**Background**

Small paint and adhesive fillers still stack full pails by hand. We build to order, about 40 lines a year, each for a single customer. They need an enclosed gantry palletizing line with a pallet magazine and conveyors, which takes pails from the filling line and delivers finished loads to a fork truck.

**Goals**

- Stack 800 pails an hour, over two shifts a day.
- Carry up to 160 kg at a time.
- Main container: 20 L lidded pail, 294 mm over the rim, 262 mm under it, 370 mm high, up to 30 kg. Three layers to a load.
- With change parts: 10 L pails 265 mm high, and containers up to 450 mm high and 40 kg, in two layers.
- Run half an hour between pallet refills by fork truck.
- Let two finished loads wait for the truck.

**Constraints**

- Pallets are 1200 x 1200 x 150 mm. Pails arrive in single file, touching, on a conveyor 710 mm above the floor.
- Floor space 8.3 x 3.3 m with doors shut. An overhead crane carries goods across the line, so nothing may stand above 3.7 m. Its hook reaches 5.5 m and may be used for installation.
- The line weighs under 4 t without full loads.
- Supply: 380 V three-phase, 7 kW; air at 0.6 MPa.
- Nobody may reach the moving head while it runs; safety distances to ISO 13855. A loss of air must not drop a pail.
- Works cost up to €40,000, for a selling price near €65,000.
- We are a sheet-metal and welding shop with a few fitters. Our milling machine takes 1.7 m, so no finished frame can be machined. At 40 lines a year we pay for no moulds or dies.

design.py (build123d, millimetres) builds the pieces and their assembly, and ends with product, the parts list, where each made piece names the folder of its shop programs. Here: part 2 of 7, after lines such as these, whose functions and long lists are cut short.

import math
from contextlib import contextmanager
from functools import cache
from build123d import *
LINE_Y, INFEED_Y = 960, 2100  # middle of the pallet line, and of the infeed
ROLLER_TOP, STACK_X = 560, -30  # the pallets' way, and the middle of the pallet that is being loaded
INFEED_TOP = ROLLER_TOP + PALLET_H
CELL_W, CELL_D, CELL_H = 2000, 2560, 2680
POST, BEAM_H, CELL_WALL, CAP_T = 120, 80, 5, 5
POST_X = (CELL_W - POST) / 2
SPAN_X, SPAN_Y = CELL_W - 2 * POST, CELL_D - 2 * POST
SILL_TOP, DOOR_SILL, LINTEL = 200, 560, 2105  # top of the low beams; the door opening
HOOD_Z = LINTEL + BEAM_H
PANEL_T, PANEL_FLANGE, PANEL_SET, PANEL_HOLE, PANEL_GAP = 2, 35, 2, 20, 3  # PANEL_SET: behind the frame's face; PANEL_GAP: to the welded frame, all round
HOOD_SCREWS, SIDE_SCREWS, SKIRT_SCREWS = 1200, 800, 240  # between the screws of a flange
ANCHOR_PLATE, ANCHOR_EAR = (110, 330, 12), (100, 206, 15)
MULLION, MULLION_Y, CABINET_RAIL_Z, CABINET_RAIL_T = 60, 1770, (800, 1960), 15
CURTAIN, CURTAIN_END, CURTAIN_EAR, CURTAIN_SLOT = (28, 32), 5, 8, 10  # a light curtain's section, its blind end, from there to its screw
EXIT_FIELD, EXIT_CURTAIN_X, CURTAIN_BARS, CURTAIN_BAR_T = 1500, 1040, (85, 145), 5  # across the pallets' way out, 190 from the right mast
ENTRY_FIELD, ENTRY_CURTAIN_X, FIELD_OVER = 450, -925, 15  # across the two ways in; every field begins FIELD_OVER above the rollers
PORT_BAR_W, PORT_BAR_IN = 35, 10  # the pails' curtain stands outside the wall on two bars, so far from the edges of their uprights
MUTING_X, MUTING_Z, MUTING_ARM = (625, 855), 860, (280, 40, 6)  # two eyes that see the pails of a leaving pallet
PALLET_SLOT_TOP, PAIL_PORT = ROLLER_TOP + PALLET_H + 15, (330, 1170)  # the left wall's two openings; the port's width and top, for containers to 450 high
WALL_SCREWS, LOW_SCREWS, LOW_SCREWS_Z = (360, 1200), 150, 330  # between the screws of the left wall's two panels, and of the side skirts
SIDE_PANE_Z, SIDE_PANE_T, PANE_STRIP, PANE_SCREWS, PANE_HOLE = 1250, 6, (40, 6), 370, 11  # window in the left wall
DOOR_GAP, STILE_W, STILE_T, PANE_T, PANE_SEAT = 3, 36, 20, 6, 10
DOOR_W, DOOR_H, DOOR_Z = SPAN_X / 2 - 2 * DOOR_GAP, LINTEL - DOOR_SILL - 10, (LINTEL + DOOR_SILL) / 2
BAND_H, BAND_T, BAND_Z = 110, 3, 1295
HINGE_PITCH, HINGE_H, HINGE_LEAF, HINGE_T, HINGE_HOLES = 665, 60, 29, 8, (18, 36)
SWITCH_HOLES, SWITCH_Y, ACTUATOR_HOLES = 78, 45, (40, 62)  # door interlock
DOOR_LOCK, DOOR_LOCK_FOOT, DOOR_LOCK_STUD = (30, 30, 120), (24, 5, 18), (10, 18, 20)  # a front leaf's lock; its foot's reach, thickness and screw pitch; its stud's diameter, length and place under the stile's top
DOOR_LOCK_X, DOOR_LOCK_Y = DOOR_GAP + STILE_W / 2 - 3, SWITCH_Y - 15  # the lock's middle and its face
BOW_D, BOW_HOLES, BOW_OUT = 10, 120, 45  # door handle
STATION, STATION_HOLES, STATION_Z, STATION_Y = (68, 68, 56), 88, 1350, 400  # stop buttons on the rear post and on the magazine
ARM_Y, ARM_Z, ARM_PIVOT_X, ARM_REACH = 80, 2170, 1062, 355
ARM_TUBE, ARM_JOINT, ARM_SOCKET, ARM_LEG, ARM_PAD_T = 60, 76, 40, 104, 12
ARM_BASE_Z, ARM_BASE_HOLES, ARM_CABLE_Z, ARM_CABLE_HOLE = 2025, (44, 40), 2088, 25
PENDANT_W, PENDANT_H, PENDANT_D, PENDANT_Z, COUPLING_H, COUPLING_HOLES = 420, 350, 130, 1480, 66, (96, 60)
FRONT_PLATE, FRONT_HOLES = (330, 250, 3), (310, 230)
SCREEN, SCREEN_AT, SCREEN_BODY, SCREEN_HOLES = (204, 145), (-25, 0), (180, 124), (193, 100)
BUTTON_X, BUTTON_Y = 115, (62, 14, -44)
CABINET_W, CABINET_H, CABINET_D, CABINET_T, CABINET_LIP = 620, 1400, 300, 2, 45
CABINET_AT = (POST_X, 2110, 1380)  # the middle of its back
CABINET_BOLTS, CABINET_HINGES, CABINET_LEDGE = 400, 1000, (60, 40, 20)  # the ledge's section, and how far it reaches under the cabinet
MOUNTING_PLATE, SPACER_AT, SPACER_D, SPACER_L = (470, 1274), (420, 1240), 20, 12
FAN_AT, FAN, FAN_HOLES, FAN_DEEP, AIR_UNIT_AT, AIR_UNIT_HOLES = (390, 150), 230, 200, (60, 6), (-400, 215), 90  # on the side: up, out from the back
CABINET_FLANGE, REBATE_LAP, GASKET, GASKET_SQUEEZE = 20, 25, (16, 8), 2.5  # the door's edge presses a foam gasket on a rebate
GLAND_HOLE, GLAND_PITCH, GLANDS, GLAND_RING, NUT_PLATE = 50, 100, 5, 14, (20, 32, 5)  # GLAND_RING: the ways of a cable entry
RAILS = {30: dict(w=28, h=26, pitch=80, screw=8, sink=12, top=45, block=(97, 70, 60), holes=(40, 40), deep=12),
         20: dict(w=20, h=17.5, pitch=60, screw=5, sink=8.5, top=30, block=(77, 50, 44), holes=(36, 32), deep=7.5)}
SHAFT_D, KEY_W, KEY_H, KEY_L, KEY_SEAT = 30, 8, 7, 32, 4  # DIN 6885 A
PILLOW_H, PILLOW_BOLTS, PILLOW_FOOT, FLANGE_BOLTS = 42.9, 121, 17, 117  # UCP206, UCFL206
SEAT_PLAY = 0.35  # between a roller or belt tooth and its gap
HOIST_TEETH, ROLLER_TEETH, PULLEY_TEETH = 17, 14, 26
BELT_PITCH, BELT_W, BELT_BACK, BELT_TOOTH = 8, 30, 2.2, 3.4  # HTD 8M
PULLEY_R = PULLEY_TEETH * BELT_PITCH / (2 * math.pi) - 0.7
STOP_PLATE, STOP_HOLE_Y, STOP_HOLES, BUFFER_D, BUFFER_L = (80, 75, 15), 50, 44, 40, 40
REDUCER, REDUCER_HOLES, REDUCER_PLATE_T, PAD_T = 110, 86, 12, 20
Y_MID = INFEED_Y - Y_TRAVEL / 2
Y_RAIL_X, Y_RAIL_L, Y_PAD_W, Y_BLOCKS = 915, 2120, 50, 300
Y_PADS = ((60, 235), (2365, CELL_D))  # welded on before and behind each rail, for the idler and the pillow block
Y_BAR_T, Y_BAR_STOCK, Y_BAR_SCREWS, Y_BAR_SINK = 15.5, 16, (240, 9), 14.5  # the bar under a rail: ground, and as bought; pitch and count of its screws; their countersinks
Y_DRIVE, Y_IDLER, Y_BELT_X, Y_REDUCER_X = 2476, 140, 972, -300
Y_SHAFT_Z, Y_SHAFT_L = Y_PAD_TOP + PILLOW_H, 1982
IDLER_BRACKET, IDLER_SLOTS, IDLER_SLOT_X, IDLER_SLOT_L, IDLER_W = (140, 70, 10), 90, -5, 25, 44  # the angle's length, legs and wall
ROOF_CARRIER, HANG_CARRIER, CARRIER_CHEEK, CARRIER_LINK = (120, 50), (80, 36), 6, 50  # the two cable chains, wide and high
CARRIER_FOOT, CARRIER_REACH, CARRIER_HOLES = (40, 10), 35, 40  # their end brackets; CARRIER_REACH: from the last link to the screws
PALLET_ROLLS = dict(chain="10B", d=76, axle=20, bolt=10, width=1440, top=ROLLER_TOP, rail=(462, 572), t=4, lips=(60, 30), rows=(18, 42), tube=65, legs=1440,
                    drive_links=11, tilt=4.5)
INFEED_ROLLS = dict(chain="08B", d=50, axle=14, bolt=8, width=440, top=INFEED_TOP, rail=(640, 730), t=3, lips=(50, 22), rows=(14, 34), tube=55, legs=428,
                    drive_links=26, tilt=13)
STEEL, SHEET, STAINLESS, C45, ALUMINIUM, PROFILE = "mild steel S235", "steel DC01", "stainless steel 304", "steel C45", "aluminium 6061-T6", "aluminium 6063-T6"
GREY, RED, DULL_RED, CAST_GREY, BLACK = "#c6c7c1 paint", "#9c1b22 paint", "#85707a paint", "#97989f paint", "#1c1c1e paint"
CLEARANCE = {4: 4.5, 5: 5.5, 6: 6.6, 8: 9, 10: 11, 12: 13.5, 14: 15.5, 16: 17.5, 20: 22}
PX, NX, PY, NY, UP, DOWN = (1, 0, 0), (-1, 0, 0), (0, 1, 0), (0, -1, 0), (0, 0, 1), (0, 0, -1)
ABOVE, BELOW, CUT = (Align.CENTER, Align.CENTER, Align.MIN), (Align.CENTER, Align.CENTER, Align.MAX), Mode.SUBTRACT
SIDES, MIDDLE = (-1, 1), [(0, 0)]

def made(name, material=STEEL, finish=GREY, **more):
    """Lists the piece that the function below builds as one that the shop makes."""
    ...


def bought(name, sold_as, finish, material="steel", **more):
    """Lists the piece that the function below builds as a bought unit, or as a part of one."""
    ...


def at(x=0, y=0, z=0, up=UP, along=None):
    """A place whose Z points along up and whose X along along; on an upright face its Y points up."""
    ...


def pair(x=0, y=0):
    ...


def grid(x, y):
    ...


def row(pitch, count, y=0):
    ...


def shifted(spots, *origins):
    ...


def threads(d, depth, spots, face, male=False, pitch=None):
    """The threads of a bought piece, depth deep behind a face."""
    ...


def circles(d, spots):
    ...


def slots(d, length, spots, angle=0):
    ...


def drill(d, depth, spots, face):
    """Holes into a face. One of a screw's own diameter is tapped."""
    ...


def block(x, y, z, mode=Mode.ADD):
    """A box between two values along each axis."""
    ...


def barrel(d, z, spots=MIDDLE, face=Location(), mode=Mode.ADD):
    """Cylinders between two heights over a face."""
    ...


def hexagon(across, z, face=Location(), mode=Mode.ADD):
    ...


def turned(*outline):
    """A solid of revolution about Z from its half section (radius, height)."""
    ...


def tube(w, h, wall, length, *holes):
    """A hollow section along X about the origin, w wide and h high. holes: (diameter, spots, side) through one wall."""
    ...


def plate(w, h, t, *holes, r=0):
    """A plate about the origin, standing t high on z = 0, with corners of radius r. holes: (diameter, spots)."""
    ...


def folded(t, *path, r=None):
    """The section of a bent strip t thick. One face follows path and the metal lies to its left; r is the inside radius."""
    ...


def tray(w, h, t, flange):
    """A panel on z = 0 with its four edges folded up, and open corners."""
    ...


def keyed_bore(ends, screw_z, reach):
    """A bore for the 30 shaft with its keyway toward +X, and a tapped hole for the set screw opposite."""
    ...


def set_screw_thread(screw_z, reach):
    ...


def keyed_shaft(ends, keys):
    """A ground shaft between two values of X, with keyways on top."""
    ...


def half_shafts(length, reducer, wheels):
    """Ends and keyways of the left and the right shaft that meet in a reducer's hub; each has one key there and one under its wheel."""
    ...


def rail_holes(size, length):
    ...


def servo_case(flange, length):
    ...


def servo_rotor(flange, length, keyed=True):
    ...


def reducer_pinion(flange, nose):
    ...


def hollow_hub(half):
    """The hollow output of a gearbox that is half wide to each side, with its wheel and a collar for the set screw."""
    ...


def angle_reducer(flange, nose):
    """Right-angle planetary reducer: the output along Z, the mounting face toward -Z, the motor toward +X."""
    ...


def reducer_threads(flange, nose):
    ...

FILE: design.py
def cable_chain(w, h, r, runs, bar):
    """runs: the lengths of the run on -Y and of that on +Y; bar: how much of each link its crossbars cover."""
    half, turns = h / 2, round(math.pi * r / CARRIER_LINK)
    joints = [Pos(x, side * r) for side, run in zip(SIDES, runs) for x in range(run - CARRIER_LINK // 2, 15, -CARRIER_LINK)]
    joints += [Rot(0, 0, 180 * (k + 0.5) / turns) * Pos(0, r) for k in range(turns)]
    with BuildSketch(mode=Mode.PRIVATE) as side_links:
        Circle(r + half)
        Circle(r - half, mode=CUT)
        Rectangle(2 * r, 3 * r, align=(Align.MIN, Align.CENTER), mode=CUT)
        for side, run in zip(SIDES, runs):
            with Locations((run / 2, side * r)):
                Rectangle(run, h)
        with Locations(*[j * Pos(CARRIER_LINK / 2 - 4, v) for j in joints for v in (-half, half)]):
            Rectangle(3, 18, mode=CUT)  # between the links
    with BuildSketch(mode=Mode.PRIVATE) as sectors:
        with Locations(*joints[-turns:]):
            Polygon(*[(side * bar * (r + v) / (2 * r), v) for side, v in ((-1, -r / 2), (1, -r / 2), (1, r), (-1, r))], align=None)
    with BuildSketch(mode=Mode.PRIVATE) as crossbars:
        levels = (half - 2.5, 2.5 - half)
        for v in levels:
            Circle(r + v + 1.5)
            Circle(r + v - 1.5, mode=CUT)
        add(sectors.sketch, mode=Mode.INTERSECT)
        with Locations(*[j * Pos(0, v) for j in joints[:-turns] for v in levels]):
            Rectangle(bar, 3)
    bars = [Solid.extrude(Pos(0, 0, 5 - w / 2) * face, (0, 0, w - 10)) for face in crossbars.faces()]
    cheeks = [Solid.extrude(Pos(0, 0, hand * w / 2) * side_links.face(), (0, 0, -CARRIER_CHEEK * hand)) for hand in SIDES]
    with BuildPart() as chain:
        add(cheeks + bars, clean=False)
    return chain.part


def carrier_bracket(w, h):
    """An end bracket on z = 0, whose two ears reach toward -Y over the chain's last link."""
    (long, t), inner = CARRIER_FOOT, w / 2 + 0.1
    with BuildPart() as bracket:
        Box(2 * inner, long, t, align=ABOVE)
        for side in SIDES:
            block((side * inner, side * (inner + 3)), (-CARRIER_REACH - CARRIER_LINK / 2, long / 2), (0, h))
        drill(CLEARANCE[5], t, pair(CARRIER_HOLES), at(z=t))
        drill(9.5, t - 4, pair(CARRIER_HOLES), at(z=t))
    return bracket.part


# ======== Cell frame, panels and doors ========

POST_L = CELL_H - 2 * CAP_T
PANEL_EDGE = PANEL_SET + PANEL_HOLE - POST / 2  # the panels' screws, from a beam's middle
SIDE_PANELS = pair(SPAN_Y / 2)  # two to a side
SIDE_PANEL_TAPS = shifted(row(SIDE_SCREWS, 2, PANEL_EDGE), *SIDE_PANELS)
SKIRT_H, SKIRT_Z = DOOR_SILL - SILL_TOP, (DOOR_SILL + SILL_TOP) / 2
HINGE_X = SPAN_X / 2 - DOOR_GAP / 2

# A mullion parts each side into a front bay, which the pallets pass, and a rear bay. The left wall stands at the frame's face, the right skirts at the mullion's
BAYS = ((POST, MULLION_Y - MULLION / 2), (MULLION_Y + MULLION / 2, CELL_D - POST))
BAY_W, BAY_Y = [b - a for a, b in BAYS], [(a + b) / 2 for a, b in BAYS]
WALL_X = (PANEL_SET - CELL_W / 2, POST_X - PANEL_SET)
MULLION_L, MULLION_Z = LINTEL - SILL_TOP, (LINTEL + SILL_TOP) / 2
# Bottom and top of the side walls' panels
PALLET_SKIRT_Z, REAR_SKIRT_Z = (SILL_TOP + PANEL_GAP, PALLET_ROLLS["rail"][1]), (SILL_TOP + PANEL_GAP, INFEED_ROLLS["rail"][0] - 6)
ENTRY_PANEL_Z, PORT_PANEL_Z = (PALLET_SLOT_TOP, SIDE_PANE_Z - MULLION - PANEL_GAP), (REAR_SKIRT_Z[1] + PANEL_GAP, LINTEL - PANEL_GAP)
EXIT_CURTAIN_Z = ROLLER_TOP + FIELD_OVER + EXIT_FIELD / 2
ENTRY_CURTAIN_Z = [top + FIELD_OVER + ENTRY_FIELD / 2 for top in (ROLLER_TOP, INFEED_TOP)]
PORT_CURTAIN_Y = [y + side * PORT_BAR_IN for side, y in zip(SIDES, BAYS[1])]


def curtain_holes(field):
    return pair(field + 2 * (CURTAIN_END + CURTAIN_EAR))


def wall_taps(side, bay):
    """Height and X of the holes in the two uprights of a bay: for its skirt and, on the left, for its panel and the pallets' light curtain."""
    x = WALL_X[side > 0] - side * PANEL_HOLE
    taps = shifted(pair(LOW_SCREWS), (LOW_SCREWS_Z, x))
    if side < 0:
        taps += shifted(pair(WALL_SCREWS[bay]), (sum((ENTRY_PANEL_Z, PORT_PANEL_Z)[bay]) / 2, x))
    if side < 0 and bay == 0:
        taps += shifted(curtain_holes(ENTRY_FIELD), (ENTRY_CURTAIN_Z[bay], ENTRY_CURTAIN_X))
    return taps


def cell_post(side, bay, *holes):
    """The post on one side of a bay. X runs up, Z to the doors' outside; the door side is toward hand in Y."""
    facing = 2 * bay - 1
    hand = -side * facing
    hinges = shifted(pair(HINGE_HOLES[1]), *shifted(row(HINGE_PITCH, 3), (DOOR_Z - CELL_H / 2, hand * (POST_X - HINGE_X - HINGE_HOLES[0]))))
    skirt = shifted(pair(SKIRT_SCREWS), (SKIRT_Z - CELL_H / 2, -PANEL_EDGE))
    wall = [(z - CELL_H / 2, facing * (x - side * POST_X)) for z, x in wall_taps(side, bay)]
    return tube(POST, POST, CELL_WALL, POST_L, (5, hinges, UP), (5, skirt, (0, hand, 0)), (5, wall, DOWN), *holes)


@made("Left post")
def make_left_post():
    return cell_post(-1, 0)


@made("Right post")
def make_right_post():
    return cell_post(-1, 1)  # on the right as seen from the back


@made("Cabinet post")
def make_cabinet_post():
    return cell_post(1, 1)


@made("Arm post")
def make_arm_post():
    height = ARM_CABLE_Z - CELL_H / 2  # the screen's cables enter at the back and leave into the arm
    return cell_post(1, 0, (ARM_CABLE_HOLE, [(height, 0)], DOWN), (ARM_CABLE_HOLE, [(height, POST / 2 - ARM_Y)], NY))


@made("Post cap")
def make_post_cap():
    return plate(POST, POST, CAP_T, (7, MIDDLE), r=2 * CELL_WALL)  # with a vent


@made("Sill beam")
def make_sill_beam():
    return tube(POST, POST, CELL_WALL, SPAN_X, (7, MIDDLE, DOWN))


def lintel_beam(taps):
    return tube(POST, BEAM_H, CELL_WALL, SPAN_X, (5, row(HOOD_SCREWS, 2, PANEL_EDGE), UP), (5, taps, DOWN))


@made("Front lintel beam")
def make_front_lintel_beam():
    return lintel_beam(shifted(pair(DOOR_LOCK_FOOT[2]), *row(2 * DOOR_LOCK_X, 2, DOOR_LOCK_Y + DOOR_LOCK[1] + DOOR_LOCK_FOOT[0] / 2 - POST / 2)))


@made("Lintel beam")
def make_lintel_beam():
    return lintel_beam(row(SWITCH_HOLES, 2, SWITCH_Y - POST / 2))


@made("Roof beam")
def make_roof_beam():
    return tube(POST, BEAM_H, CELL_WALL, SPAN_X, (5, row(HOOD_SCREWS, 2, PANEL_EDGE), DOWN))


@made("Side sill")
def make_side_sill():
    return tube(POST, POST, CELL_WALL, SPAN_Y, (7, MIDDLE, DOWN))


@made("Side lintel")
def make_side_lintel():
    return tube(POST, BEAM_H, CELL_WALL, SPAN_Y, (5, SIDE_PANEL_TAPS, UP))


@made("Runway beam")
def make_runway_beam():
    return tube(POST, POST, CELL_WALL, SPAN_Y, (5, SIDE_PANEL_TAPS, DOWN), (6, row(*Y_BAR_SCREWS, POST_X - Y_RAIL_X), UP))


@made("Anchor plate")
def make_anchor_plate():
    return plate(*ANCHOR_PLATE, (CLEARANCE[16], shifted(pair(0, 250), (10, 0))), r=4)  # for two M16 floor anchors


@made("Anchor ear")
def make_anchor_ear():
    return plate(*ANCHOR_EAR, r=4)


def mullion(side, w):
    """X runs up and Z to the front."""
    middle = side * (POST_X - POST / 2 + w / 2)
    taps = [(5, [(z - MULLION_Z, middle - x) for z, x in wall_taps(side, bay)], face) for bay, face in enumerate((UP, DOWN))]
    return tube(w, MULLION, 5, MULLION_L, (7, MIDDLE, (0, side, 0)), *taps)


@made("Mullion")
def make_mullion():
    return mullion(1, MULLION)


@made("Entry mullion")
def make_entry_mullion():
    return mullion(-1, POST)


@made("Transom")
def make_transom():
    return tube(MULLION, MULLION, 3, BAY_W[0], (7, MIDDLE, DOWN))  # under the side pane


@made("Cabinet rail")
def make_cabinet_rail():
    return plate(BAY_W[1], MULLION, CABINET_RAIL_T, (8, shifted(pair(CABINET_BOLTS), (CABINET_AT[1] - BAY_Y[1], 0))))


@made("Cabinet ledge")
def make_cabinet_ledge():
    return tube(*CABINET_LEDGE[:2], 3, BAY_W[1], (7, MIDDLE, DOWN))  # the cabinet stands on it while it is screwed on


SIDE_PANE_H, PANE_RAIL_L = LINTEL - SIDE_PANE_Z, BAY_W[0] - 2 * PANE_STRIP[0]
PANE_STRIPS, PANE_RAILS = pair(BAY_W[0] - PANE_STRIP[0]), pair(0, SIDE_PANE_H - PANE_STRIP[0])
SIDE_PANE_HOLES = shifted([(v, u) for u, v in row(PANE_SCREWS, 3)], *PANE_STRIPS) + shifted(row(PANE_SCREWS, 4), *PANE_RAILS)


@made("Pane strip")
def make_pane_strip():
    return plate(SIDE_PANE_H, *PANE_STRIP, (6, row(PANE_SCREWS, 3)))


@made("Pane rail")
def make_pane_rail():
    return plate(PANE_RAIL_L, *PANE_STRIP, (6, row(PANE_SCREWS, 4)))


@made("Side pane", "acrylic", "clear")
def make_side_pane():
    return plate(BAY_W[0] - 2 * PANEL_GAP, SIDE_PANE_H - 2 * PANEL_GAP, SIDE_PANE_T, (PANE_HOLE, SIDE_PANE_HOLES), r=6)  # held on all four edges; the wide holes let it grow


def panel_flanges(w, h, upright, low=0):
    """The inner faces of the two flanges that are screwed on; low: the screws' middle, from the panel's."""
    if upright:
        return [at(side * (w / 2 - PANEL_T), low, PANEL_HOLE, (-side, 0, 0)) for side in SIDES]
    return [at(0, side * (h / 2 - PANEL_T), PANEL_HOLE, (0, -side, 0)) for side in SIDES]


def panel(w, h, screws, upright, low=0, openings=()):
    """Y is up. openings: between two values of X and two of Y."""
    with BuildPart() as piece:
        add(tray(w, h, PANEL_T, PANEL_FLANGE))
        for flange in panel_flanges(w, h, upright, low):
            drill(CLEARANCE[5] + 1, PANEL_T, pair(screws), flange)  # wide, for the welded frame
        for x, y in openings:
            block(x, y, (0, PANEL_FLANGE), CUT)
    return piece.part


def bay_panel(bay, z, screws, screws_z=None):
    return (BAY_W[bay] - 2 * PANEL_GAP, z[1] - z[0], screws, True, screws_z - sum(z) / 2 if screws_z else 0)


HOOD_PANEL = (SPAN_X - 2 * PANEL_GAP, CELL_H - BEAM_H - HOOD_Z - 2 * PANEL_GAP, HOOD_SCREWS, False, 0)
SIDE_PANEL = (SPAN_Y / 2 - 4, CELL_H - POST - HOOD_Z - 2 * PANEL_GAP, SIDE_SCREWS, False, 0)
SKIRT_PANEL = (SPAN_X - 2 * PANEL_GAP, SKIRT_H - 4, SKIRT_SCREWS, True, 0)
PALLET_SKIRT, REAR_SKIRT = bay_panel(0, PALLET_SKIRT_Z, LOW_SCREWS, LOW_SCREWS_Z), bay_panel(1, REAR_SKIRT_Z, LOW_SCREWS, LOW_SCREWS_Z)
ENTRY_PANEL, PORT_PANEL = bay_panel(0, ENTRY_PANEL_Z, WALL_SCREWS[0]), bay_panel(1, PORT_PANEL_Z, WALL_SCREWS[1])


@made("Hood panel", SHEET)
def make_hood_panel():
    return panel(*HOOD_PANEL)


@made("Hood side panel", SHEET)
def make_hood_side_panel():
    return panel(*SIDE_PANEL)


@made("Skirt", SHEET)
def make_skirt():
    return panel(*SKIRT_PANEL)


def pallet_skirt(rear):
    """Shuts a side under and before the pallet conveyor; the cell's back is toward rear in X."""
    front, under = LINE_Y - PALLET_ROLLS["width"] / 2 - 12 - BAY_Y[0], PALLET_ROLLS["rail"][0] - 6 - sum(PALLET_SKIRT_Z) / 2
    return panel(*PALLET_SKIRT, [((rear * front, rear * BAY_W[0]), (under, PALLET_SKIRT[1]))])


@made("Entry skirt", SHEET)
def make_entry_skirt():
    return pallet_skirt(1)


@made("Exit skirt", SHEET)
def make_exit_skirt():
    return pallet_skirt(-1)


@made("Rear bay skirt", SHEET)
def make_rear_bay_skirt():
    return panel(*REAR_SKIRT)  # under the infeed, and under the cabinet


@made("Entry panel", SHEET)
def make_entry_panel():
    return panel(*ENTRY_PANEL)  # leaves a slot 165 high for the empty pallet


@made("Port panel", SHEET)
def make_port_panel():
    x, middle = INFEED_Y - BAY_Y[1], sum(PORT_PANEL_Z) / 2  # stands astride the infeed and its pails
    ports = ((INFEED_ROLLS["width"] + 24, INFEED_ROLLS["rail"][1] + 6), PAIL_PORT)
    return panel(*PORT_PANEL, [((x - w / 2, x + w / 2), (-PORT_PANEL[1], top - middle)) for w, top in ports])


@made("Panel shim", finish="zinc steel")
def make_panel_shim():
    return plate(30, 20, PANEL_GAP, (CLEARANCE[5] + 1, MIDDLE), r=3)  # under each screw of a panel; its thickness is chosen to suit the welded frame


def stile(taps, holes=()):
    """A door's edge profile along X, with the pane's groove toward +Y."""
    with BuildPart() as piece:
        with BuildSketch(Plane.YZ):
            Rectangle(STILE_W, STILE_T)
            with Locations((STILE_W / 2, 0)):
                Rectangle(2 * PANE_SEAT, PANE_T + 1, mode=CUT)  # room for the pane's tolerance and for elastic glue
        extrude(amount=DOOR_H / 2, both=True)
        drill(5, STILE_T, taps, at(z=STILE_T / 2))
        if holes:
            drill(CLEARANCE[5], STILE_T, holes, at(z=STILE_T / 2))
    return piece.part


@made("Hinge stile", PROFILE, DULL_RED)
@made("Rear hinge stile", PROFILE, RED)
def make_hinge_stile():
    return stile(shifted(pair(HINGE_HOLES[1]), *row(HINGE_PITCH, 3, HINGE_HOLES[0] - (DOOR_GAP + STILE_W) / 2)))


@made("Meeting stile", PROFILE, DULL_RED)
@made("Rear meeting stile", PROFILE, RED)
def make_meeting_stile():
    return stile([(side * (DOOR_H / 2 - down), -3) for side in SIDES for down in ACTUATOR_HOLES], pair(BOW_HOLES))


BOW, BOW_THREADS = "bow handle 10, fixing centres 120, 45 high, tapped M5", threads(5, 12, pair(BOW_HOLES), at(up=DOWN))


@bought("Door handle", BOW, DULL_RED, "aluminium", grams=45, threads=BOW_THREADS)
@bought("Rear door handle", BOW, RED, "aluminium", grams=45, threads=BOW_THREADS)
def make_door_handle():
    with BuildPart() as handle:  # pulls a leaf off the 50 N hold of its switch or lock
        with BuildLine(Plane.XZ) as bow:
            FilletPolyline((-BOW_HOLES / 2, 0), (-BOW_HOLES / 2, BOW_OUT - BOW_D / 2), (BOW_HOLES / 2, BOW_OUT - BOW_D / 2), (BOW_HOLES / 2, 0), radius=15)
        with BuildSketch():
            with Locations((-BOW_HOLES / 2, 0)):
                Circle(BOW_D / 2)
        sweep(path=bow.line)
        drill(5, 12, pair(BOW_HOLES), at(up=DOWN))
    return handle.part


@made("Door pane", "acrylic", "clear")
def make_door_pane():
    return plate(DOOR_W - 2 * (STILE_W - PANE_SEAT), DOOR_H, PANE_T)


@made("Door band", "acrylic", "#d9d2d8 plastic")
def make_door_band():
    return plate(DOOR_W - 2 * STILE_W - 2, BAND_H, BAND_T, r=2)  # a frosted strip that stiffens the pane


HINGE = "die-cast zinc surface hinge 60 x 58, counterbored for M5"


def hinge_leaf(side, knuckles):
    """One leaf on z = 0; the pin lies along Y, HINGE_T above it."""
    pin = at(z=HINGE_T, up=PY)
    with BuildPart(mode=Mode.PRIVATE) as leaf:
        block((0, side * HINGE_LEAF), (-HINGE_H / 2, HINGE_H / 2), (0, HINGE_T))
        fillet(leaf.edges().filter_by(Axis.Z).group_by(Axis.X)[-1 if side > 0 else 0], 5)
        barrel(2 * HINGE_T + 0.4, (-HINGE_H / 2, HINGE_H / 2), face=pin, mode=CUT)
        for y in knuckles:
            barrel(2 * HINGE_T - 1, y, face=pin)
            block((side * 2, side * 10), y, (0, HINGE_T))
        holes = shifted(pair(0, HINGE_HOLES[1]), (side * HINGE_HOLES[0], 0))
        drill(CLEARANCE[5], HINGE_T, holes, at(z=HINGE_T))
        drill(9.5, 5.5, holes, at(z=HINGE_T))
    return leaf.part


@bought("Hinge", HINGE, CAST_GREY, "zinc", grams=90)
def make_hinge():
    with BuildPart() as leaf:
        add(hinge_leaf(-1, [(-HINGE_H / 2, -12), (12, HINGE_H / 2)]))
        barrel(6, (-12, 12), face=at(z=HINGE_T, up=PY))
    return leaf.part


@bought("Hinge leaf", HINGE, CAST_GREY, "zinc", grams=70)
def make_hinge_leaf():
    with BuildPart() as leaf:
        add(hinge_leaf(1, [(-11.9, 11.9)]))
        barrel(6.1, (-12, 12), face=at(z=HINGE_T, up=PY), mode=CUT)
    return leaf.part


ACTUATOR_T = 10


@bought("Door switch", "coded magnetic safety switch for two leaves, 2 channels, 24 V, 50 N holding magnets", "#c9b21e plastic", "PBT-GF30", grams=260)
def make_door_switch():
    with BuildPart() as switch:  # hangs under the lintel, which is its z = 0
        block((-48, 48), (-15, 15), (0, 8))
        block((-32, 32), (-15, 15), (8, 40))
        drill(CLEARANCE[5], 8, pair(SWITCH_HOLES), at(z=8))
    return switch.part


@bought("Door actuator", "coded actuator for a magnetic safety switch", "#c9b21e plastic", "PBT-GF30", grams=40)
def make_door_actuator():
    with BuildPart() as actuator:  # X runs down from the stile's top
        block((10, ACTUATOR_HOLES[1] + 8), (-11, 11), (0, ACTUATOR_T))
        drill(CLEARANCE[5], ACTUATOR_T, [(x, 0) for x in ACTUATOR_HOLES], at(z=ACTUATOR_T))
        drill(9.5, 6, [(x, 0) for x in ACTUATOR_HOLES], at(z=ACTUATOR_T))
    return actuator.part


DOOR_LOCK_HOLES = shifted(pair(DOOR_LOCK_FOOT[2]), (0, -DOOR_LOCK[1] - DOOR_LOCK_FOOT[0] / 2))


@bought("Door lock", "coded solenoid door lock, spring-locked, 1000 N, 50 N catch, 24 V release, 2 channels, for series wiring, with escape release", "#c9b21e plastic", "PBT-GF30", grams=400)
def make_door_lock():
    (w, deep, high), (reach, t, _), (d, length, down) = DOOR_LOCK, DOOR_LOCK_FOOT, DOOR_LOCK_STUD
    with BuildPart() as lock:  # hangs under the lintel, which is its z = 0; its face lies on y = 0
        block((-w / 2, w / 2), (-deep, 0), (0, high))
        block((-w / 2, w / 2), (-deep - reach, 0), (0, t))
        drill(CLEARANCE[5], t, DOOR_LOCK_HOLES, at(z=t))
        drill(d + 4, length + 2, MIDDLE, at(0, 0, LINTEL - DOOR_Z - DOOR_H / 2 + down, PY))  # wide, as the stud leaves on the door's arc
    return lock.part


@bought("Door lock stud", "coded actuator with locking stud for a solenoid door lock", CAST_GREY, "zinc", grams=90)
def make_door_lock_stud():
    d, length, down = DOOR_LOCK_STUD
    with BuildPart() as stud:
        add(make_door_actuator())
        barrel(d, (ACTUATOR_T, ACTUATOR_T + length), [(down, 0)])
    return stud.part


def light_curtain(field):
    (w, deep), length = CURTAIN, field + 2 * CURTAIN_END
    with BuildPart() as stick:  # it looks along +Z
        Box(length, w, deep, align=ABOVE)
        with BuildSketch():
            Rectangle(length + 4 * CURTAIN_EAR, w)
            slots(CLEARANCE[5], CURTAIN_SLOT, curtain_holes(field))
        extrude(amount=3)
        block((-field / 2, field / 2), (-7, 7), (deep - 1, deep), CUT)
    return stick.part


# ISO 13855 at 14 mm resolution: curtain, safety relay and drives stop the gantry within 0.095 s, and it keeps 190 from where an arm can enter
@bought("Curtain sender", "safety light curtain sender, 1500 high, 14 mm resolution, 24 V", "anodised aluminium", "aluminium", grams=1300)
@bought("Curtain receiver", "safety light curtain receiver, 1500 high, 14 mm resolution, 24 V, two safety outputs", "anodised aluminium", "aluminium", grams=1350)
def make_light_curtain():
    return light_curtain(EXIT_FIELD)


@bought("Entry sender", "safety light curtain sender, 450 high, 14 mm resolution, 24 V", "anodised aluminium", "aluminium", grams=480)
@bought("Entry receiver", "safety light curtain receiver, 450 high, 14 mm resolution, 24 V, two safety outputs, with blanking and pattern recognition", "anodised aluminium", "aluminium", grams=520)
def make_entry_curtain():
    return light_curtain(ENTRY_FIELD)  # it is taught the outline of the pallet or the pail, and lets nothing else pass


def curtain_bar(w, field=EXIT_FIELD):
    """Carries a curtain outside the frame's face; the curtain lies along its edge toward +Y."""
    holes = shifted(curtain_holes(field), (0, (w - CURTAIN[0]) / 2))
    return plate(field + 2 * CURTAIN_END + 4 * CURTAIN_EAR, w, CURTAIN_BAR_T, (5, holes))


@made("Sender bar")
def make_sender_bar():
    return curtain_bar(CURTAIN_BARS[0])


@made("Receiver bar")
def make_receiver_bar():
    return curtain_bar(CURTAIN_BARS[1])


@made("Port curtain bar")
def make_port_curtain_bar():
    return curtain_bar(PORT_BAR_W, ENTRY_FIELD)


MUTING_ARM_X = POST_X - POST / 2 - MUTING_ARM[0] / 2


@made("Muting arm")
def make_muting_arm():
    return plate(*MUTING_ARM, (18, [(x - MUTING_ARM_X, 0) for x in MUTING_X]))


STOP_STATION = "emergency stop button in a yellow box, 40 mushroom, twist release, 2 NC, 24 V"


@bought("Stop station", STOP_STATION, "#d9bd1c plastic", "PC", grams=150)
def make_stop_station():
    with BuildPart() as box:
        add(plate(*STATION, r=6))
        add(plate(24, STATION_HOLES + 16, 4, (CLEARANCE[6], pair(0, STATION_HOLES)), r=4))
    return box.part


@bought("Stop station button", STOP_STATION, "#c0281e plastic", "PC", grams=30)
def make_stop_station_button():
    return turned((0, 0), (14.5, 0), (14.5, 7), (9, 7), (9, 14), (20, 14), (20, 21), (14, 26), (0, 27))


# ======== Screen arm ========

WALL_JOINT, PENDANT = "wall swivel joint for a 60 support arm, with friction brake and 90 degree stop", "aluminium control enclosure 420 x 350 x 130 with corner pieces and two handles"
ARM_BACK = CELL_W / 2 + ARM_PAD_T - ARM_PIVOT_X  # the wall joint's back, from the pivot
ARM_SEAT = -50  # the swivel's seat, under the arm's middle
ARM_DROP = ARM_Z - PENDANT_Z - PENDANT_H / 2  # from the arm's middle down to the enclosure


@made("Arm pad")
def make_arm_pad():
    return plate(76, 130, ARM_PAD_T, (6, shifted(grid(*ARM_BASE_HOLES), (0, -28))), (ARM_CABLE_HOLE, [(0, 35)]), r=4)


@bought("Wall joint", WALL_JOINT, CAST_GREY, "aluminium", grams=900)
def make_wall_joint():
    half = ARM_JOINT / 2  # the origin lies on the pivot, level with the arm
    with BuildPart() as joint:
        block((ARM_BACK, ARM_BACK + 10), (-half, half), (ARM_BASE_Z - ARM_Z - 35, ARM_SEAT))
        block((ARM_BACK, half), (-half, half), (ARM_SEAT - 54, ARM_SEAT))
        barrel(56.1, (ARM_SEAT - 48, ARM_SEAT), mode=CUT)
        barrel(62, (ARM_SEAT - 12.1, ARM_SEAT - 5.9), mode=CUT)
        for x, y in (((0, 35), (-35, 4)), ((-4, 0), (-35, 0))):
            block(x, y, (ARM_SEAT - 5, ARM_SEAT), CUT)  # the stop lug's way
        drill(ARM_CABLE_HOLE, 40, MIDDLE, at(ARM_BACK, 0, ARM_CABLE_Z - ARM_Z, NX))
        drill(CLEARANCE[6], 10, grid(*ARM_BASE_HOLES), at(ARM_BACK + 10, 0, ARM_BASE_Z - ARM_Z, PX))
    return joint.part


def arm_socket(face):
    """A socket for the arm's tube behind a face, with tapped holes for a set screw and, opposite, for a screw that pins the tube."""
    with Locations(face):
        Box(ARM_TUBE + 0.3, ARM_TUBE + 0.3, ARM_SOCKET, align=BELOW, mode=CUT)
    for side in SIDES:
        drill(6, ARM_JOINT / 2, MIDDLE, socket_side(face, side))


def socket_side(face, side):
    return face * at(side * ARM_JOINT / 2, 0, -ARM_SOCKET / 2, (side, 0, 0))


def socket_threads(*faces):
    return [t for face in faces for side in SIDES for t in threads(6, 8, MIDDLE, socket_side(face, side))]


def elbow_body(side, drop):
    """An elbow with a bevelled back: one leg toward side in X, the other down."""
    half = ARM_JOINT / 2
    with BuildSketch(Plane.XZ, mode=Mode.PRIVATE) as outline:
        corners = [(-half, -drop), (half, -drop), (half, -half), (ARM_LEG, -half), (ARM_LEG, half), (8, half), (-half, -8)]
        Polygon(*[(side * x, z) for x, z in corners[::side]], align=None)
    extrude(outline.sketch, half, both=True)
    block((-18, 18), (-18, 18), (-drop - 50, 10), CUT)  # the cable's way
    block((0, side * ARM_LEG), (-18, 18), (-18, 18), CUT)


SWIVEL_SOCKET = at(ARM_LEG, 0, 0, PX, PY)
ELBOW_SOCKETS = (at(-ARM_LEG, 0, 0, NX, PY), at(0, 0, -ARM_LEG, DOWN, PY))
COUPLING_SOCKET = at(z=COUPLING_H, along=PY)


@bought("Swivel elbow", WALL_JOINT, CAST_GREY, "aluminium", grams=1100, threads=socket_threads(SWIVEL_SOCKET))
def make_swivel_elbow():
    with BuildPart() as elbow:
        barrel(56, (ARM_SEAT - 18, ARM_SEAT))
        barrel(61.8, (ARM_SEAT - 12, ARM_SEAT - 6))
        block((24, 34), (-4, 4), (ARM_SEAT - 4.5, ARM_SEAT))  # stop lug
        elbow_body(1, -ARM_SEAT)
        arm_socket(SWIVEL_SOCKET)
    return elbow.part


@bought("Arm elbow", "elbow 90 degrees for a 60 support arm", CAST_GREY, "aluminium", grams=950, threads=socket_threads(*ELBOW_SOCKETS))
def make_arm_elbow():
    with BuildPart() as elbow:
        elbow_body(-1, ARM_LEG)
        for socket in ELBOW_SOCKETS:
            arm_socket(socket)
    return elbow.part


@bought("Arm coupling", "enclosure coupling for a 60 support arm", CAST_GREY, "aluminium", grams=520, threads=socket_threads(COUPLING_SOCKET))
def make_arm_coupling():
    with BuildPart() as coupling:
        add(plate(114, 80, 8, (CLEARANCE[6], grid(*COUPLING_HOLES)), r=8))
        Box(ARM_JOINT, ARM_JOINT, COUPLING_H, align=ABOVE)
        barrel(40, (0, COUPLING_H), mode=CUT)
        arm_socket(COUPLING_SOCKET)
    return coupling.part


ARM_BEAM_L = ARM_REACH - 2 * (ARM_LEG - ARM_SOCKET)
ARM_COLUMN_L = ARM_DROP - (ARM_LEG - ARM_SOCKET) - (COUPLING_H - ARM_SOCKET)


@made("Arm beam", PROFILE, "anodised aluminium")
def make_arm_beam():
    return tube(ARM_TUBE, ARM_TUBE, 4, ARM_BEAM_L, (CLEARANCE[6], pair(ARM_BEAM_L - ARM_SOCKET), NY))


@made("Arm column", PROFILE, "anodised aluminium")
def make_arm_column():
    return tube(ARM_TUBE, ARM_TUBE, 4, ARM_COLUMN_L, (CLEARANCE[6], pair(ARM_COLUMN_L - ARM_SOCKET), UP))


PENDANT_TOP, PENDANT_SEAT = at(0, PENDANT_H / 2, 0, PY, PX), PENDANT_D / 2 - 6
CORNER_PIECE, HANDLE_H, HANDLE_OUT = 44, 250, 58


def pendant_shell():
    with BuildPart(mode=Mode.PRIVATE) as shell:
        with BuildSketch():
            RectangleRounded(PENDANT_W, PENDANT_H, 30)
        extrude(amount=PENDANT_D / 2, both=True)
        chamfer(shell.edges().group_by(Axis.Z)[-1] + shell.edges().group_by(Axis.Z)[0], 8)
    return shell.part


@bought("Pendant", PENDANT, "anodised aluminium", "aluminium", grams=4200,
        threads=threads(6, 10, grid(*COUPLING_HOLES), PENDANT_TOP) + threads(4, 8, grid(*FRONT_HOLES), at(z=PENDANT_SEAT)))
def make_pendant():
    w, h, _ = FRONT_PLATE  # its front toward +Z
    with BuildPart() as box:
        add(pendant_shell())
        with Locations(*grid(PENDANT_W, PENDANT_H)):
            Box(2 * CORNER_PIECE, 2 * CORNER_PIECE, PENDANT_D, mode=CUT)
        block((-w / 2 - 1, w / 2 + 1), (-h / 2 - 1, h / 2 + 1), (PENDANT_SEAT, PENDANT_D), CUT)
        block((-w / 2 + 18, w / 2 - 18), (-h / 2 + 18, h / 2 - 18), (0, PENDANT_D), CUT)
        for x, y in ((PENDANT_W / 2 - 4, h / 2), (w / 2 - 4, PENDANT_H / 2 - 10)):
            block((-x, x), (-y, y), (12 - PENDANT_D / 2, PENDANT_SEAT - 8), CUT)
        drill(40, 10, MIDDLE, PENDANT_TOP)
        drill(6, 10, grid(*COUPLING_HOLES), PENDANT_TOP)
        drill(4, 8, grid(*FRONT_HOLES), at(z=PENDANT_SEAT))
    return box.part


@bought("Pendant corner", PENDANT, "#55575a plastic", "PA6", grams=90)
def make_pendant_corner():
    with BuildPart() as corner:
        add(Pos(-PENDANT_W / 2, -PENDANT_H / 2) * pendant_shell())
        Box(2 * CORNER_PIECE, 2 * CORNER_PIECE, PENDANT_D, mode=Mode.INTERSECT)
    return corner.part


@bought("Pendant handle", PENDANT, "#a8a9ad paint", "aluminium", grams=220)
def make_pendant_handle():
    with BuildPart() as handle:
        for side in SIDES:
            block((0, HANDLE_OUT), (side * HANDLE_H / 2, side * (HANDLE_H / 2 - 32)), (-13, 13))
        barrel(22, (32 - HANDLE_H / 2, HANDLE_H / 2 - 32), face=at(HANDLE_OUT - 13, up=PY))
    return handle.part


@made("Front plate", "aluminium 5052-H32", "anodised aluminium")
def make_front_plate():
    with BuildPart() as piece:
        with BuildSketch():
            RectangleRounded(*FRONT_PLATE[:2], 4)
            with Locations(SCREEN_AT):
                Rectangle(SCREEN_BODY[0] + 1, SCREEN_BODY[1] + 1, mode=CUT)
            circles(CLEARANCE[4], grid(*FRONT_HOLES) + shifted(grid(*SCREEN_HOLES), SCREEN_AT))
            circles(22.5, [(BUTTON_X, y) for y in BUTTON_Y])  # IEC 60947-5-1
        extrude(amount=FRONT_PLATE[2])
    return piece.part


TOUCHSCREEN = "touchscreen panel 7 inch, 24 V 10 W, Ethernet"


@bought("Touchscreen", TOUCHSCREEN, "#8d9094 plastic", "ABS", grams=560, threads=threads(4, 6, grid(*SCREEN_HOLES), at(up=DOWN)))
def make_touchscreen():
    with BuildPart() as screen:
        add(plate(*SCREEN, 8, r=6))
        Box(*SCREEN_BODY, 36, align=BELOW)
        block((-78, 78), (-46, 50), (6, 8), CUT)
        drill(4, 6, grid(*SCREEN_HOLES), at(up=DOWN))
    return screen.part


@bought("Display", TOUCHSCREEN, "#dbe8f2 plastic", "glass", grams=60)
def make_display():
    return plate(156, 96, 1.5)


BUTTON_THREAD = threads(22, 16, MIDDLE, at(), male=True, pitch=1)


def button(*head):
    return turned((0, -48), (9, -48), (9, -16), (11, -16), (11, 0), (14.5, 0), (14.5, 7), *head)


@bought("Start button", "lit push button 22 mm, 24 V, 1 NO", "#5aa6c8 plastic", "PC", grams=45, threads=BUTTON_THREAD)
@bought("Stop button", "push button 22 mm, 24 V, 1 NC", "#b8402e plastic", "PC", grams=45, threads=BUTTON_THREAD)
def make_push_button():
    return button((11, 7), (11, 10), (0, 10))


@bought("Emergency stop", "emergency stop button 22 mm, 40 mushroom, twist release, 2 NC, 24 V", "#d0501e plastic", "PC", grams=80, threads=BUTTON_THREAD)
def make_emergency_stop():
    return button((9, 7), (9, 14), (20, 14), (20, 21), (14, 26), (0, 27))

@bought("Button nut", "ring nut M22 x 1 for push buttons", "black plastic", "PA6", grams=4, threads=threads(22, 6, MIDDLE, at(z=6), pitch=1))
def make_button_nut():
    with BuildPart() as nut:
        hexagon(27, (0, 6))
        barrel(22, (0, 6), mode=CUT)
    return nut.part


# ======== Control cabinet: its back on z = 0, X across, Y up ========

CABINET_END_T, MOUNTING_T, DOOR_OPENING = 3, 5, CABINET_W - 2 * CABINET_LIP
CABINET_HOLES = grid(CABINET_BOLTS, CABINET_RAIL_Z[1] - CABINET_RAIL_Z[0])
CABINET_HINGE_X = DOOR_OPENING / 2 - DOOR_GAP / 2
SHELL_H, LOCK_X = CABINET_H - 2 * CABINET_END_T, 45 - DOOR_OPENING / 2
CABINET_DOOR, GLAND_SPOTS = (DOOR_OPENING - 2 * DOOR_GAP, SHELL_H - 2 * DOOR_GAP), row(GLAND_PITCH, GLANDS)
REBATE_DEEP = CABINET_FLANGE + GASKET[1] - GASKET_SQUEEZE  # the rebate's face, behind the front
# Switchgear: width, height, depth, and where each stands on the mounting plate
GEAR = {"Lift drive": ((110, 220, 190), [(-140, 470)]), "Servo drive": ((70, 180, 170), [(-20, 470), (75, 470)]), "Braking resistor": ((50, 220, 40), [(190, 470)]),
        "Inverter": ((72, 150, 140), row(96, 5, 200)), "PLC": ((200, 100, 80), [(-130, -20)]), "Safety relay": ((112, 100, 115), [(40, -20)]),
        "Power supply": ((100, 130, 115), [(160, -20)]), "Breaker bank": ((220, 90, 75), [(-110, -220)]), "Contactor": ((55, 90, 95), [(90, -220), (170, -220)]),
        "Isolator": ((70, 90, 90), [(-180, -410)]), "Terminal rail": ((320, 50, 48), [(60, -410)]), "Branch breakers": ((432, 90, 75), [(0, -550)])}


ISOLATOR_AT = GEAR["Isolator"][1][0]


def gear_holes(name):
    return pair(0, GEAR[name][0][1] + 16)


def cabinet_hinge_holes(x):
    return shifted(pair(0, HINGE_HOLES[1]), *shifted(pair(0, CABINET_HINGES), (x, 0)))


# The air leaves high at the front, beside the drives; the fan blows in low at the back
VENTS = [at(side * CABINET_W / 2, -side * FAN_AT[0], FAN_AT[1], (side, 0, 0), (0, 0, -side)) for side in SIDES]
AIR_UNIT_SEAT = at(-CABINET_W / 2, *AIR_UNIT_AT, NX, UP)
# Outer faces, and the spots that have a nut plate behind them
SHELL_NUTS = [(at(z=CABINET_D), cabinet_hinge_holes(CABINET_HINGE_X + HINGE_HOLES[0])), (AIR_UNIT_SEAT, pair(0, AIR_UNIT_HOLES)), *[(vent, grid(FAN_HOLES, FAN_HOLES)) for vent in VENTS]]
DOOR_NUTS = cabinet_hinge_holes(HINGE_HOLES[0] - CABINET_HINGE_X)


@made("Cabinet shell", SHEET)
def make_cabinet_shell():
    w, lip = CABINET_W / 2, DOOR_OPENING / 2
    with BuildPart() as shell:
        section = folded(CABINET_T, (-lip, CABINET_D), (-w, CABINET_D), (-w, 0), (w, 0), (w, CABINET_D), (lip, CABINET_D))
        extrude(Plane.XZ * section, SHELL_H / 2, both=True)
        drill(CLEARANCE[8], CABINET_T, CABINET_HOLES, at(z=CABINET_T))
        with Locations(*VENTS):
            Box(FAN - 50, FAN - 50, CABINET_T, align=BELOW, mode=CUT)
        for face, spots in SHELL_NUTS:
            drill(CLEARANCE[5], CABINET_T, spots, face)
    return shell.part


@made("Cabinet end", SHEET)
def make_cabinet_end():
    return plate(CABINET_W, CABINET_D, CABINET_END_T, (GLAND_HOLE, GLAND_SPOTS), r=2 * CABINET_T)


@made("Cabinet door", SHEET)
def make_cabinet_door():
    with BuildPart() as door:  # its face on z = 0, the hinges toward -X
        add(tray(*CABINET_DOOR, CABINET_T, CABINET_FLANGE))
        drill(CLEARANCE[5], CABINET_T, DOOR_NUTS, at(z=CABINET_T))
        drill(22.5, CABINET_T, [(-LOCK_X, 0), (-ISOLATOR_AT[0], ISOLATOR_AT[1])], at(z=CABINET_T))
    return door.part


DOOR_CORNER = 3 * CABINET_T


@made("Door corner")
def make_door_corner():
    return plate(DOOR_CORNER, DOOR_CORNER, CABINET_FLANGE)  # welded into each open corner, so that the door's edge is unbroken


def frame_plate(outer, lap, t):
    """A flat frame on z = 0 whose sides are lap wide."""
    with BuildPart() as piece:
        with BuildSketch():
            Rectangle(*outer)
            RectangleRounded(outer[0] - 2 * lap[0], outer[1] - 2 * lap[1], 3, mode=CUT)
        extrude(amount=t)
    return piece.part


@made("Cabinet rebate", SHEET)
def make_cabinet_rebate():
    return frame_plate((CABINET_W - 2 * CABINET_T, SHELL_H), (CABINET_LIP - CABINET_T + REBATE_LAP, REBATE_LAP), CABINET_T)  # carries the gasket; the lock's cam passes behind it


@bought("Door gasket", "self-adhesive closed-cell EPDM foam strip 16 x 8, cut to length", "black rubber", "foam", grams=70)
def make_door_gasket():
    return frame_plate((DOOR_OPENING - 1, SHELL_H - 1), (GASKET[0], GASKET[0]), GASKET[1])


CABINET_LOCK = "quarter-turn cabinet lock 22 mm with square key and friction ring"
CAM_Z = [-REBATE_DEEP - CABINET_T - 0.1 - t for t in (3, 0)]


@bought("Cabinet lock", CABINET_LOCK, "black plastic", "zinc", grams=45, threads=BUTTON_THREAD)
def make_cabinet_lock():
    with BuildPart() as housing:
        add(turned((6.05, -16), (11, -16), (11, 0), (15, 0), (14.5, 5), (7.05, 5), (7.05, 1), (6.05, 1)))
        for x, y in (((0, 9.7), (-9.7, 1.5)), ((-1.5, 0), (-9.7, 0))):
            block(x, y, (1, 3.2), CUT)  # the stop lug's way
    return housing.part


@bought("Lock spindle", CABINET_LOCK, "chrome", "zinc", grams=25, threads=threads(6, 12, MIDDLE, at(z=CAM_Z[0] + 0.2, up=DOWN)))
def make_lock_spindle():
    with BuildPart() as spindle:
        add(turned((0, CAM_Z[1]), (6, CAM_Z[1]), (6, -17.1), (7.5, -17.1), (7.5, -16.1), (6, -16.1), (6, 1.05), (7, 1.05), (7, 3), (0, 3)))
        block((6, 9.5), (-1.5, 1.5), (1.05, 3))  # stop lug
        block((-4, 4), (-4, 4), (CAM_Z[0] + 0.2, 5))
        drill(6, 12, MIDDLE, at(z=CAM_Z[0] + 0.2, up=DOWN))
    return spindle.part


@bought("Lock cam", "flat cam 48 for a quarter-turn lock, square 8", "zinc steel", grams=20)
def make_lock_cam():
    with BuildPart() as cam:  # it hangs down, unlocked
        with BuildSketch(Plane.XY.offset(CAM_Z[0])):
            with Locations((0, -19)):
                SlotOverall(58, 19, rotation=90)
            Rectangle(8.1, 8.1, mode=CUT)
        extrude(amount=CAM_Z[1] - CAM_Z[0])
    return cam.part


@bought("Isolator handle", "padlockable door handle 22 mm for a load isolator, with door interlock", "#b8402e plastic", "PA6", grams=90, threads=BUTTON_THREAD)
def make_isolator_handle():
    with BuildPart() as handle:
        add(plate(64, 64, 8, r=6))
        barrel(22, (-16, 0))
        barrel(50, (8, 16))
        block((-8, 8), (-28, 28), (16, 34))
        block((-4.5, 4.5), (-4.5, 4.5), (-16, -2), CUT)
    return handle.part


@made("Mounting plate", finish="zinc steel")
def make_mounting_plate():
    taps = [spot for name in GEAR for spot in shifted(gear_holes(name), *GEAR[name][1])]
    return plate(*MOUNTING_PLATE, MOUNTING_T, (CLEARANCE[8], grid(*SPACER_AT)), (5, taps), r=5)


@made("Spacer")
def make_spacer():
    r, bore = SPACER_D / 2, 4  # welded to the cabinet's back, and tapped M8 for the mounting plate
    return turned((bore, 0), (r, 0), (r, SPACER_L - 0.5), (r - 0.5, SPACER_L), (bore, SPACER_L))


def switchgear(name, ways):
    """A housing on its mounting foot, with ways terminals or levers on its front."""
    w, h, d = GEAR[name][0]
    with BuildPart() as unit:
        block((-w / 2, w / 2), (-h / 2, h / 2), (0, d - 10))
        block((-10, 10), (-h / 2 - 15, h / 2 + 15), (0, 3))
        for x, _ in row(w / ways, ways):
            block((x - w / ways / 2 + 1, x + w / ways / 2 - 1), (-h / 4, h / 4), (d - 10, d))
        drill(CLEARANCE[5], 3, gear_holes(name), at(z=3))
    return unit.part


@bought("Lift drive", "servo drive 3 kW, 3 x 380 V, 12 A, 30 A peak, with STO and brake output", "#33363a plastic", "PC", grams=3400)
def make_lift_drive():
    return switchgear("Lift drive", 3)


@bought("Servo drive", "servo drive 1 kW, 3 x 380 V, 3.5 A, 10 A peak, with STO and brake output", "#33363a plastic", "PC", grams=1500)
def make_servo_drive():
    return switchgear("Servo drive", 2)


@bought("Braking resistor", "braking resistor 50 ohm 500 W in an aluminium case, with thermal switch", "anodised aluminium", "aluminium", grams=700)
def make_braking_resistor():
    return switchgear("Braking resistor", 5)


@bought("Inverter", "frequency inverter 0.75 kW, 3 x 380 V, 2.2 A, with RS-485 bus", "#26282b plastic", "PC", grams=1000)
def make_inverter():
    return switchgear("Inverter", 1)


@bought("PLC", "PLC with motion bus and Ethernet, 24 V, 40 inputs, 24 outputs", "#5d6770 plastic", "PC", grams=800)
def make_plc():
    return switchgear("PLC", 4)


@bought("Safety relay", "modular safety relay, ten 2-channel inputs, muting and reset, 24 V, four instant and four delayed safety outputs 2 A", "#d9bd1c plastic", "PC", grams=700)
def make_safety_relay():
    return switchgear("Safety relay", 4)


@bought("Power supply", "enclosed power supply 380 V to 24 V 10 A", "anodised aluminium", "aluminium", grams=1100)
def make_power_supply():
    return switchgear("Power supply", 1)


@bought("Breaker bank", "3-pole circuit breakers 400 V, C25 and C4, residual-current breaker type B and four 24 V fuses, on a DIN rail", "#e4e4e0 plastic", "PA6", grams=1500)
def make_breaker_bank():
    return switchgear("Breaker bank", 12)


@bought("Branch breakers", "eight 3-pole circuit breakers 400 V, one C16 and seven C6, with a comb busbar, on a DIN rail", "#e4e4e0 plastic", "PA6", grams=2900)
def make_branch_breakers():
    return switchgear("Branch breakers", 8)


@bought("Contactor", "safety contactor, 3 poles, 400 V 25 A, coil 24 V, with mirror contact", "#4a5560 plastic", "PA6", grams=550)
def make_contactor():
    return switchgear("Contactor", 3)


@bought("Isolator", "load isolator, 3 poles, 400 V 32 A, with extension shaft", "#b8402e plastic", "PA6", grams=350)
def make_isolator():
    with BuildPart() as isolator:
        add(switchgear("Isolator", 1))
        block((-3, 3), (-3, 3), (0, CABINET_D - 6 - CABINET_T - SPACER_L - MOUNTING_T))  # to the handle in the door
    return isolator.part


@bought("Terminal rail", "terminal blocks 4 mm2, 32 A, with earth bar, on a DIN rail", "#9a9c98 plastic", "PA6", grams=700)
def make_terminal_rail():
    return switchgear("Terminal rail", 20)


def louvre(depth):
    with BuildPart() as grille:  # Y is up
        add(plate(FAN, FAN, 12, (CLEARANCE[5], grid(FAN_HOLES, FAN_HOLES)), r=6))
        Box(FAN - 52, FAN - 52, depth, align=BELOW)
        with Locations(*[(0, y, 12) for y, _ in row(17, 10)]):
            Box(FAN - 60, 9, 12 + depth, align=BELOW, mode=CUT)
    return grille.part


@bought("Filter fan", "filter fan 230 x 230, 24 V 12 W, 110 m3/h", "#8f9390 plastic", "ABS", grams=900)
def make_filter_fan():
    return louvre(FAN_DEEP[0])


@bought("Outlet filter", "outlet filter 230 x 230", "#8f9390 plastic", "ABS", grams=300)
def make_outlet_filter():
    return louvre(FAN_DEEP[1])


@bought("Air service unit", "air service unit G1/2: lockable valve, filter-regulator 0.6 MPa with gauge, dump valve 24 V and pressure switch", "#7f8488 paint", "aluminium", grams=1500)
def make_air_service_unit():
    with BuildPart() as unit:  # Y is up
        block((-20, 20), (-55, 55), (0, 4))
        block((-68, 68), (-28, 28), (4, 66))
        barrel(50, (28, 150), face=at(25, 0, 42, NY))  # bowl
        barrel(36, (28, 70), shifted(MIDDLE, (-25, 0), (42, 0)), at(0, 0, 42, PY))  # regulator knob and valve
        barrel(42, (66, 84), [(25, 0)])  # gauge
        drill(CLEARANCE[5], 4, pair(0, AIR_UNIT_HOLES), at(z=4))
    return unit.part


def grommet(hole, t):
    """For a wall that stands t high on z = 0."""
    r = hole / 2
    return turned((r - 3, -3), (r + 1.5, -3), (r + 1.5, 0), (r, 0), (r, t), (r + 4, t), (r + 4, t + 3), (r - 3, t + 3))


@bought("Cable gland", "rubber membrane cable gland for a 50 hole, six ways of 4 to 12 mm, with strain relief", "black rubber", "rubber", grams=25)
def make_cable_gland():
    with BuildPart() as entry:  # each way closes on its cable; all are drawn at their widest
        add(grommet(GLAND_HOLE, CABINET_END_T))
        barrel(GLAND_HOLE - 2, (0, CABINET_END_T + 3))
        with PolarLocations(GLAND_RING, 6, 30):
            Cylinder(6.2, 20, mode=CUT)
    return entry.part


@bought("Post grommet", "rubber grommet for a 25 hole, 5 mm panel", "black rubber", "rubber", grams=6)
def make_post_grommet():
    return grommet(ARM_CABLE_HOLE, CELL_WALL)


@bought("Cable sleeve", "push-in rubber cable sleeve for a 25 hole, 17 long", "black rubber", "rubber", grams=5)
def make_cable_sleeve():
    r, length = ARM_CABLE_HOLE / 2, CELL_WALL + ARM_PAD_T
    return turned((r - 3, 0), (r + 0.2, 0), (r + 0.2, length), (r - 3, length))


@made("Nut plate")
def make_nut_plate():
    return plate(*NUT_PLATE, (5, MIDDLE), r=3)  # gives a screw its thread behind the cabinet's thin sheet


# ======== Travel (Y): rails, belts and their drive on the roof ========

Y_BELT_C = Y_DRIVE - Y_IDLER
Y_SHAFTS = half_shafts(Y_SHAFT_L, Y_REDUCER_X, Y_BELT_X)
Y_SERVO, Z_SERVO = (80, 200), (130, 265)  # flange, length
Y_NOSE, Z_NOSE = 70, 85  # the reducers' input stages
Y_PAD_MID = [sum(ends) / 2 for ends in Y_PADS]


def runway_pad(k, tap, spots):
    """The front (0) or the rear pad, with the tapped holes of what stands on it."""
    return plate(Y_PADS[k][1] - Y_PADS[k][0], Y_PAD_W, PAD_T, (tap, shifted(spots, (-Y_PAD_MID[k], 0))))


@made("Idler pad")
def make_idler_pad():
    return runway_pad(0, 10, shifted(pair(IDLER_SLOTS), (Y_IDLER, IDLER_SLOT_X)))


@made("Pillow block pad")
def make_pillow_block_pad():
    return runway_pad(1, 14, shifted(pair(PILLOW_BOLTS), (Y_DRIVE, 0)))


RUNWAY_BAR_SCREWS = shifted(row(*Y_BAR_SCREWS), (CELL_D / 2 - Y_MID, 0))


@made("Runway bar", finish="ground steel")
def make_runway_bar():
    with BuildPart() as bar:  # one ground length under each rail; the left rail is set to a straightedge, the right one by the portal
        add(plate(Y_RAIL_L, Y_PAD_W, Y_BAR_T, (RAILS[30]["screw"], rail_holes(30, Y_RAIL_L))))
        with Locations(*[(u, v, Y_BAR_T) for u, v in RUNWAY_BAR_SCREWS]):
            CounterSinkHole(CLEARANCE[6] / 2, Y_BAR_SINK / 2, counter_sink_angle=90)
    return bar.part


STOP_SPOTS = shifted(pair(STOP_HOLES), (0, STOP_HOLE_Y - STOP_PLATE[1] / 2))


@made("Stop plate")
def make_stop_plate():
    return plate(*STOP_PLATE, (10, STOP_SPOTS[:1]), (12, STOP_SPOTS[1:]))  # for a buffer and an M12 x 1 sensor


@made("Reducer bracket")
def make_reducer_bracket():
    with BuildPart() as piece:  # the origin lies on the shaft
        with BuildSketch():
            with Locations((0, -PAD_T - PILLOW_H)):
                Rectangle(REDUCER + 10, PAD_T + PILLOW_H + REDUCER / 2 + 3, align=(Align.CENTER, Align.MIN))
            slots(SHAFT_D + 20, 2 * REDUCER, [(0, REDUCER - SHAFT_D / 2 - 10)], 90)  # the shaft drops in from above
            circles(CLEARANCE[8], grid(REDUCER_HOLES, REDUCER_HOLES))
        extrude(amount=REDUCER_PLATE_T)
    return piece.part


@made("Left travel shaft", C45, "ground steel")
def make_left_travel_shaft():
    return keyed_shaft(*Y_SHAFTS[0])


@made("Right travel shaft", C45, "ground steel")
def make_right_travel_shaft():
    return keyed_shaft(*Y_SHAFTS[1])


# At 20:1 the loaded portal (510 kg) has six times the rotor's inertia. It runs at 500 mm/s, takes 14 s for a row, and stops within 0.06 s and 15 mm
Y_MOTOR = "AC servo motor 1 kW, 380 V, 3000 rpm, 3.2 N m, 17-bit absolute encoder, 24 V spring brake 4 N m"
Y_REDUCER = "right-angle planetary reducer 20:1, 260 N m, hollow output 30, for an 80 flange"
Z_MOTOR = "AC servo motor 3 kW, 380 V, 3000 rpm, 9.55 N m, 17-bit absolute encoder, 24 V spring brake 20 N m"
Z_REDUCER = "right-angle planetary reducer 20:1, 260 N m, hollow output 30"


@bought("Travel servo", Y_MOTOR, BLACK, grams=3500)
def make_travel_servo():
    return servo_case(*Y_SERVO)


@bought("Travel rotor", Y_MOTOR, "bright steel", grams=1300)
def make_travel_rotor():
    return servo_rotor(*Y_SERVO)  # with the brake disc


@bought("Travel reducer", Y_REDUCER, "anodised aluminium", "aluminium", grams=5600, threads=reducer_threads(Y_SERVO[0], Y_NOSE))
def make_travel_reducer():
    return angle_reducer(Y_SERVO[0], Y_NOSE)


@bought("Travel pinion", Y_REDUCER, "bright steel", grams=300)
def make_travel_pinion():
    return reducer_pinion(Y_SERVO[0], Y_NOSE)


REDUCER_HUB = dict(grams=1500, threads=set_screw_thread(REDUCER / 2 + 7, 23))


@bought("Travel reducer hub", Y_REDUCER, "bright steel", **REDUCER_HUB)
@bought("Lift reducer hub", Z_REDUCER, "bright steel", **REDUCER_HUB)
def make_reducer_hub():
    return hollow_hub(REDUCER / 2)


def belt_tooth(play=0):
    """A tooth's outline (along the belt, depth), root to root; the round HTD flanks are drawn straight."""
    return [(-2.5 - play, 0), (-1.2 - play, BELT_TOOTH + play), (1.2 + play, BELT_TOOTH + play), (2.5 + play, 0)]


def pulley_rim():
    """26 teeth between two flanges, a groove toward +Y."""
    outline = [Vector(-u, PULLEY_R - depth).rotate(Axis.Z, 360 * k / PULLEY_TEETH) for k in range(PULLEY_TEETH) for u, depth in belt_tooth(SEAT_PLAY)]
    extrude(Face(Wire.make_polygon([p.normalized() * min(p.length, PULLEY_R) for p in outline])), BELT_W / 2 + 2, both=True)
    for side in SIDES:
        barrel(2 * PULLEY_R + 11, (side * (BELT_W / 2 + 2), side * (BELT_W / 2 + 4)))


@bought("Pulley", "timing pulley HTD 8M, 26 teeth, 30 mm belt, bore 30, keyway", "blackened steel", grams=850, threads=set_screw_thread(25, 26))
def make_pulley():
    with BuildPart() as pulley:
        pulley_rim()
        barrel(52, (BELT_W / 2 + 4, 31))
        keyed_bore((-BELT_W / 2 - 4, 31), 25, 26)
    return pulley.part


IDLER_PULLEY = "toothed idler pulley HTD 8M, 26 teeth, 30 mm belt, two sealed ball bearings, bore 12"
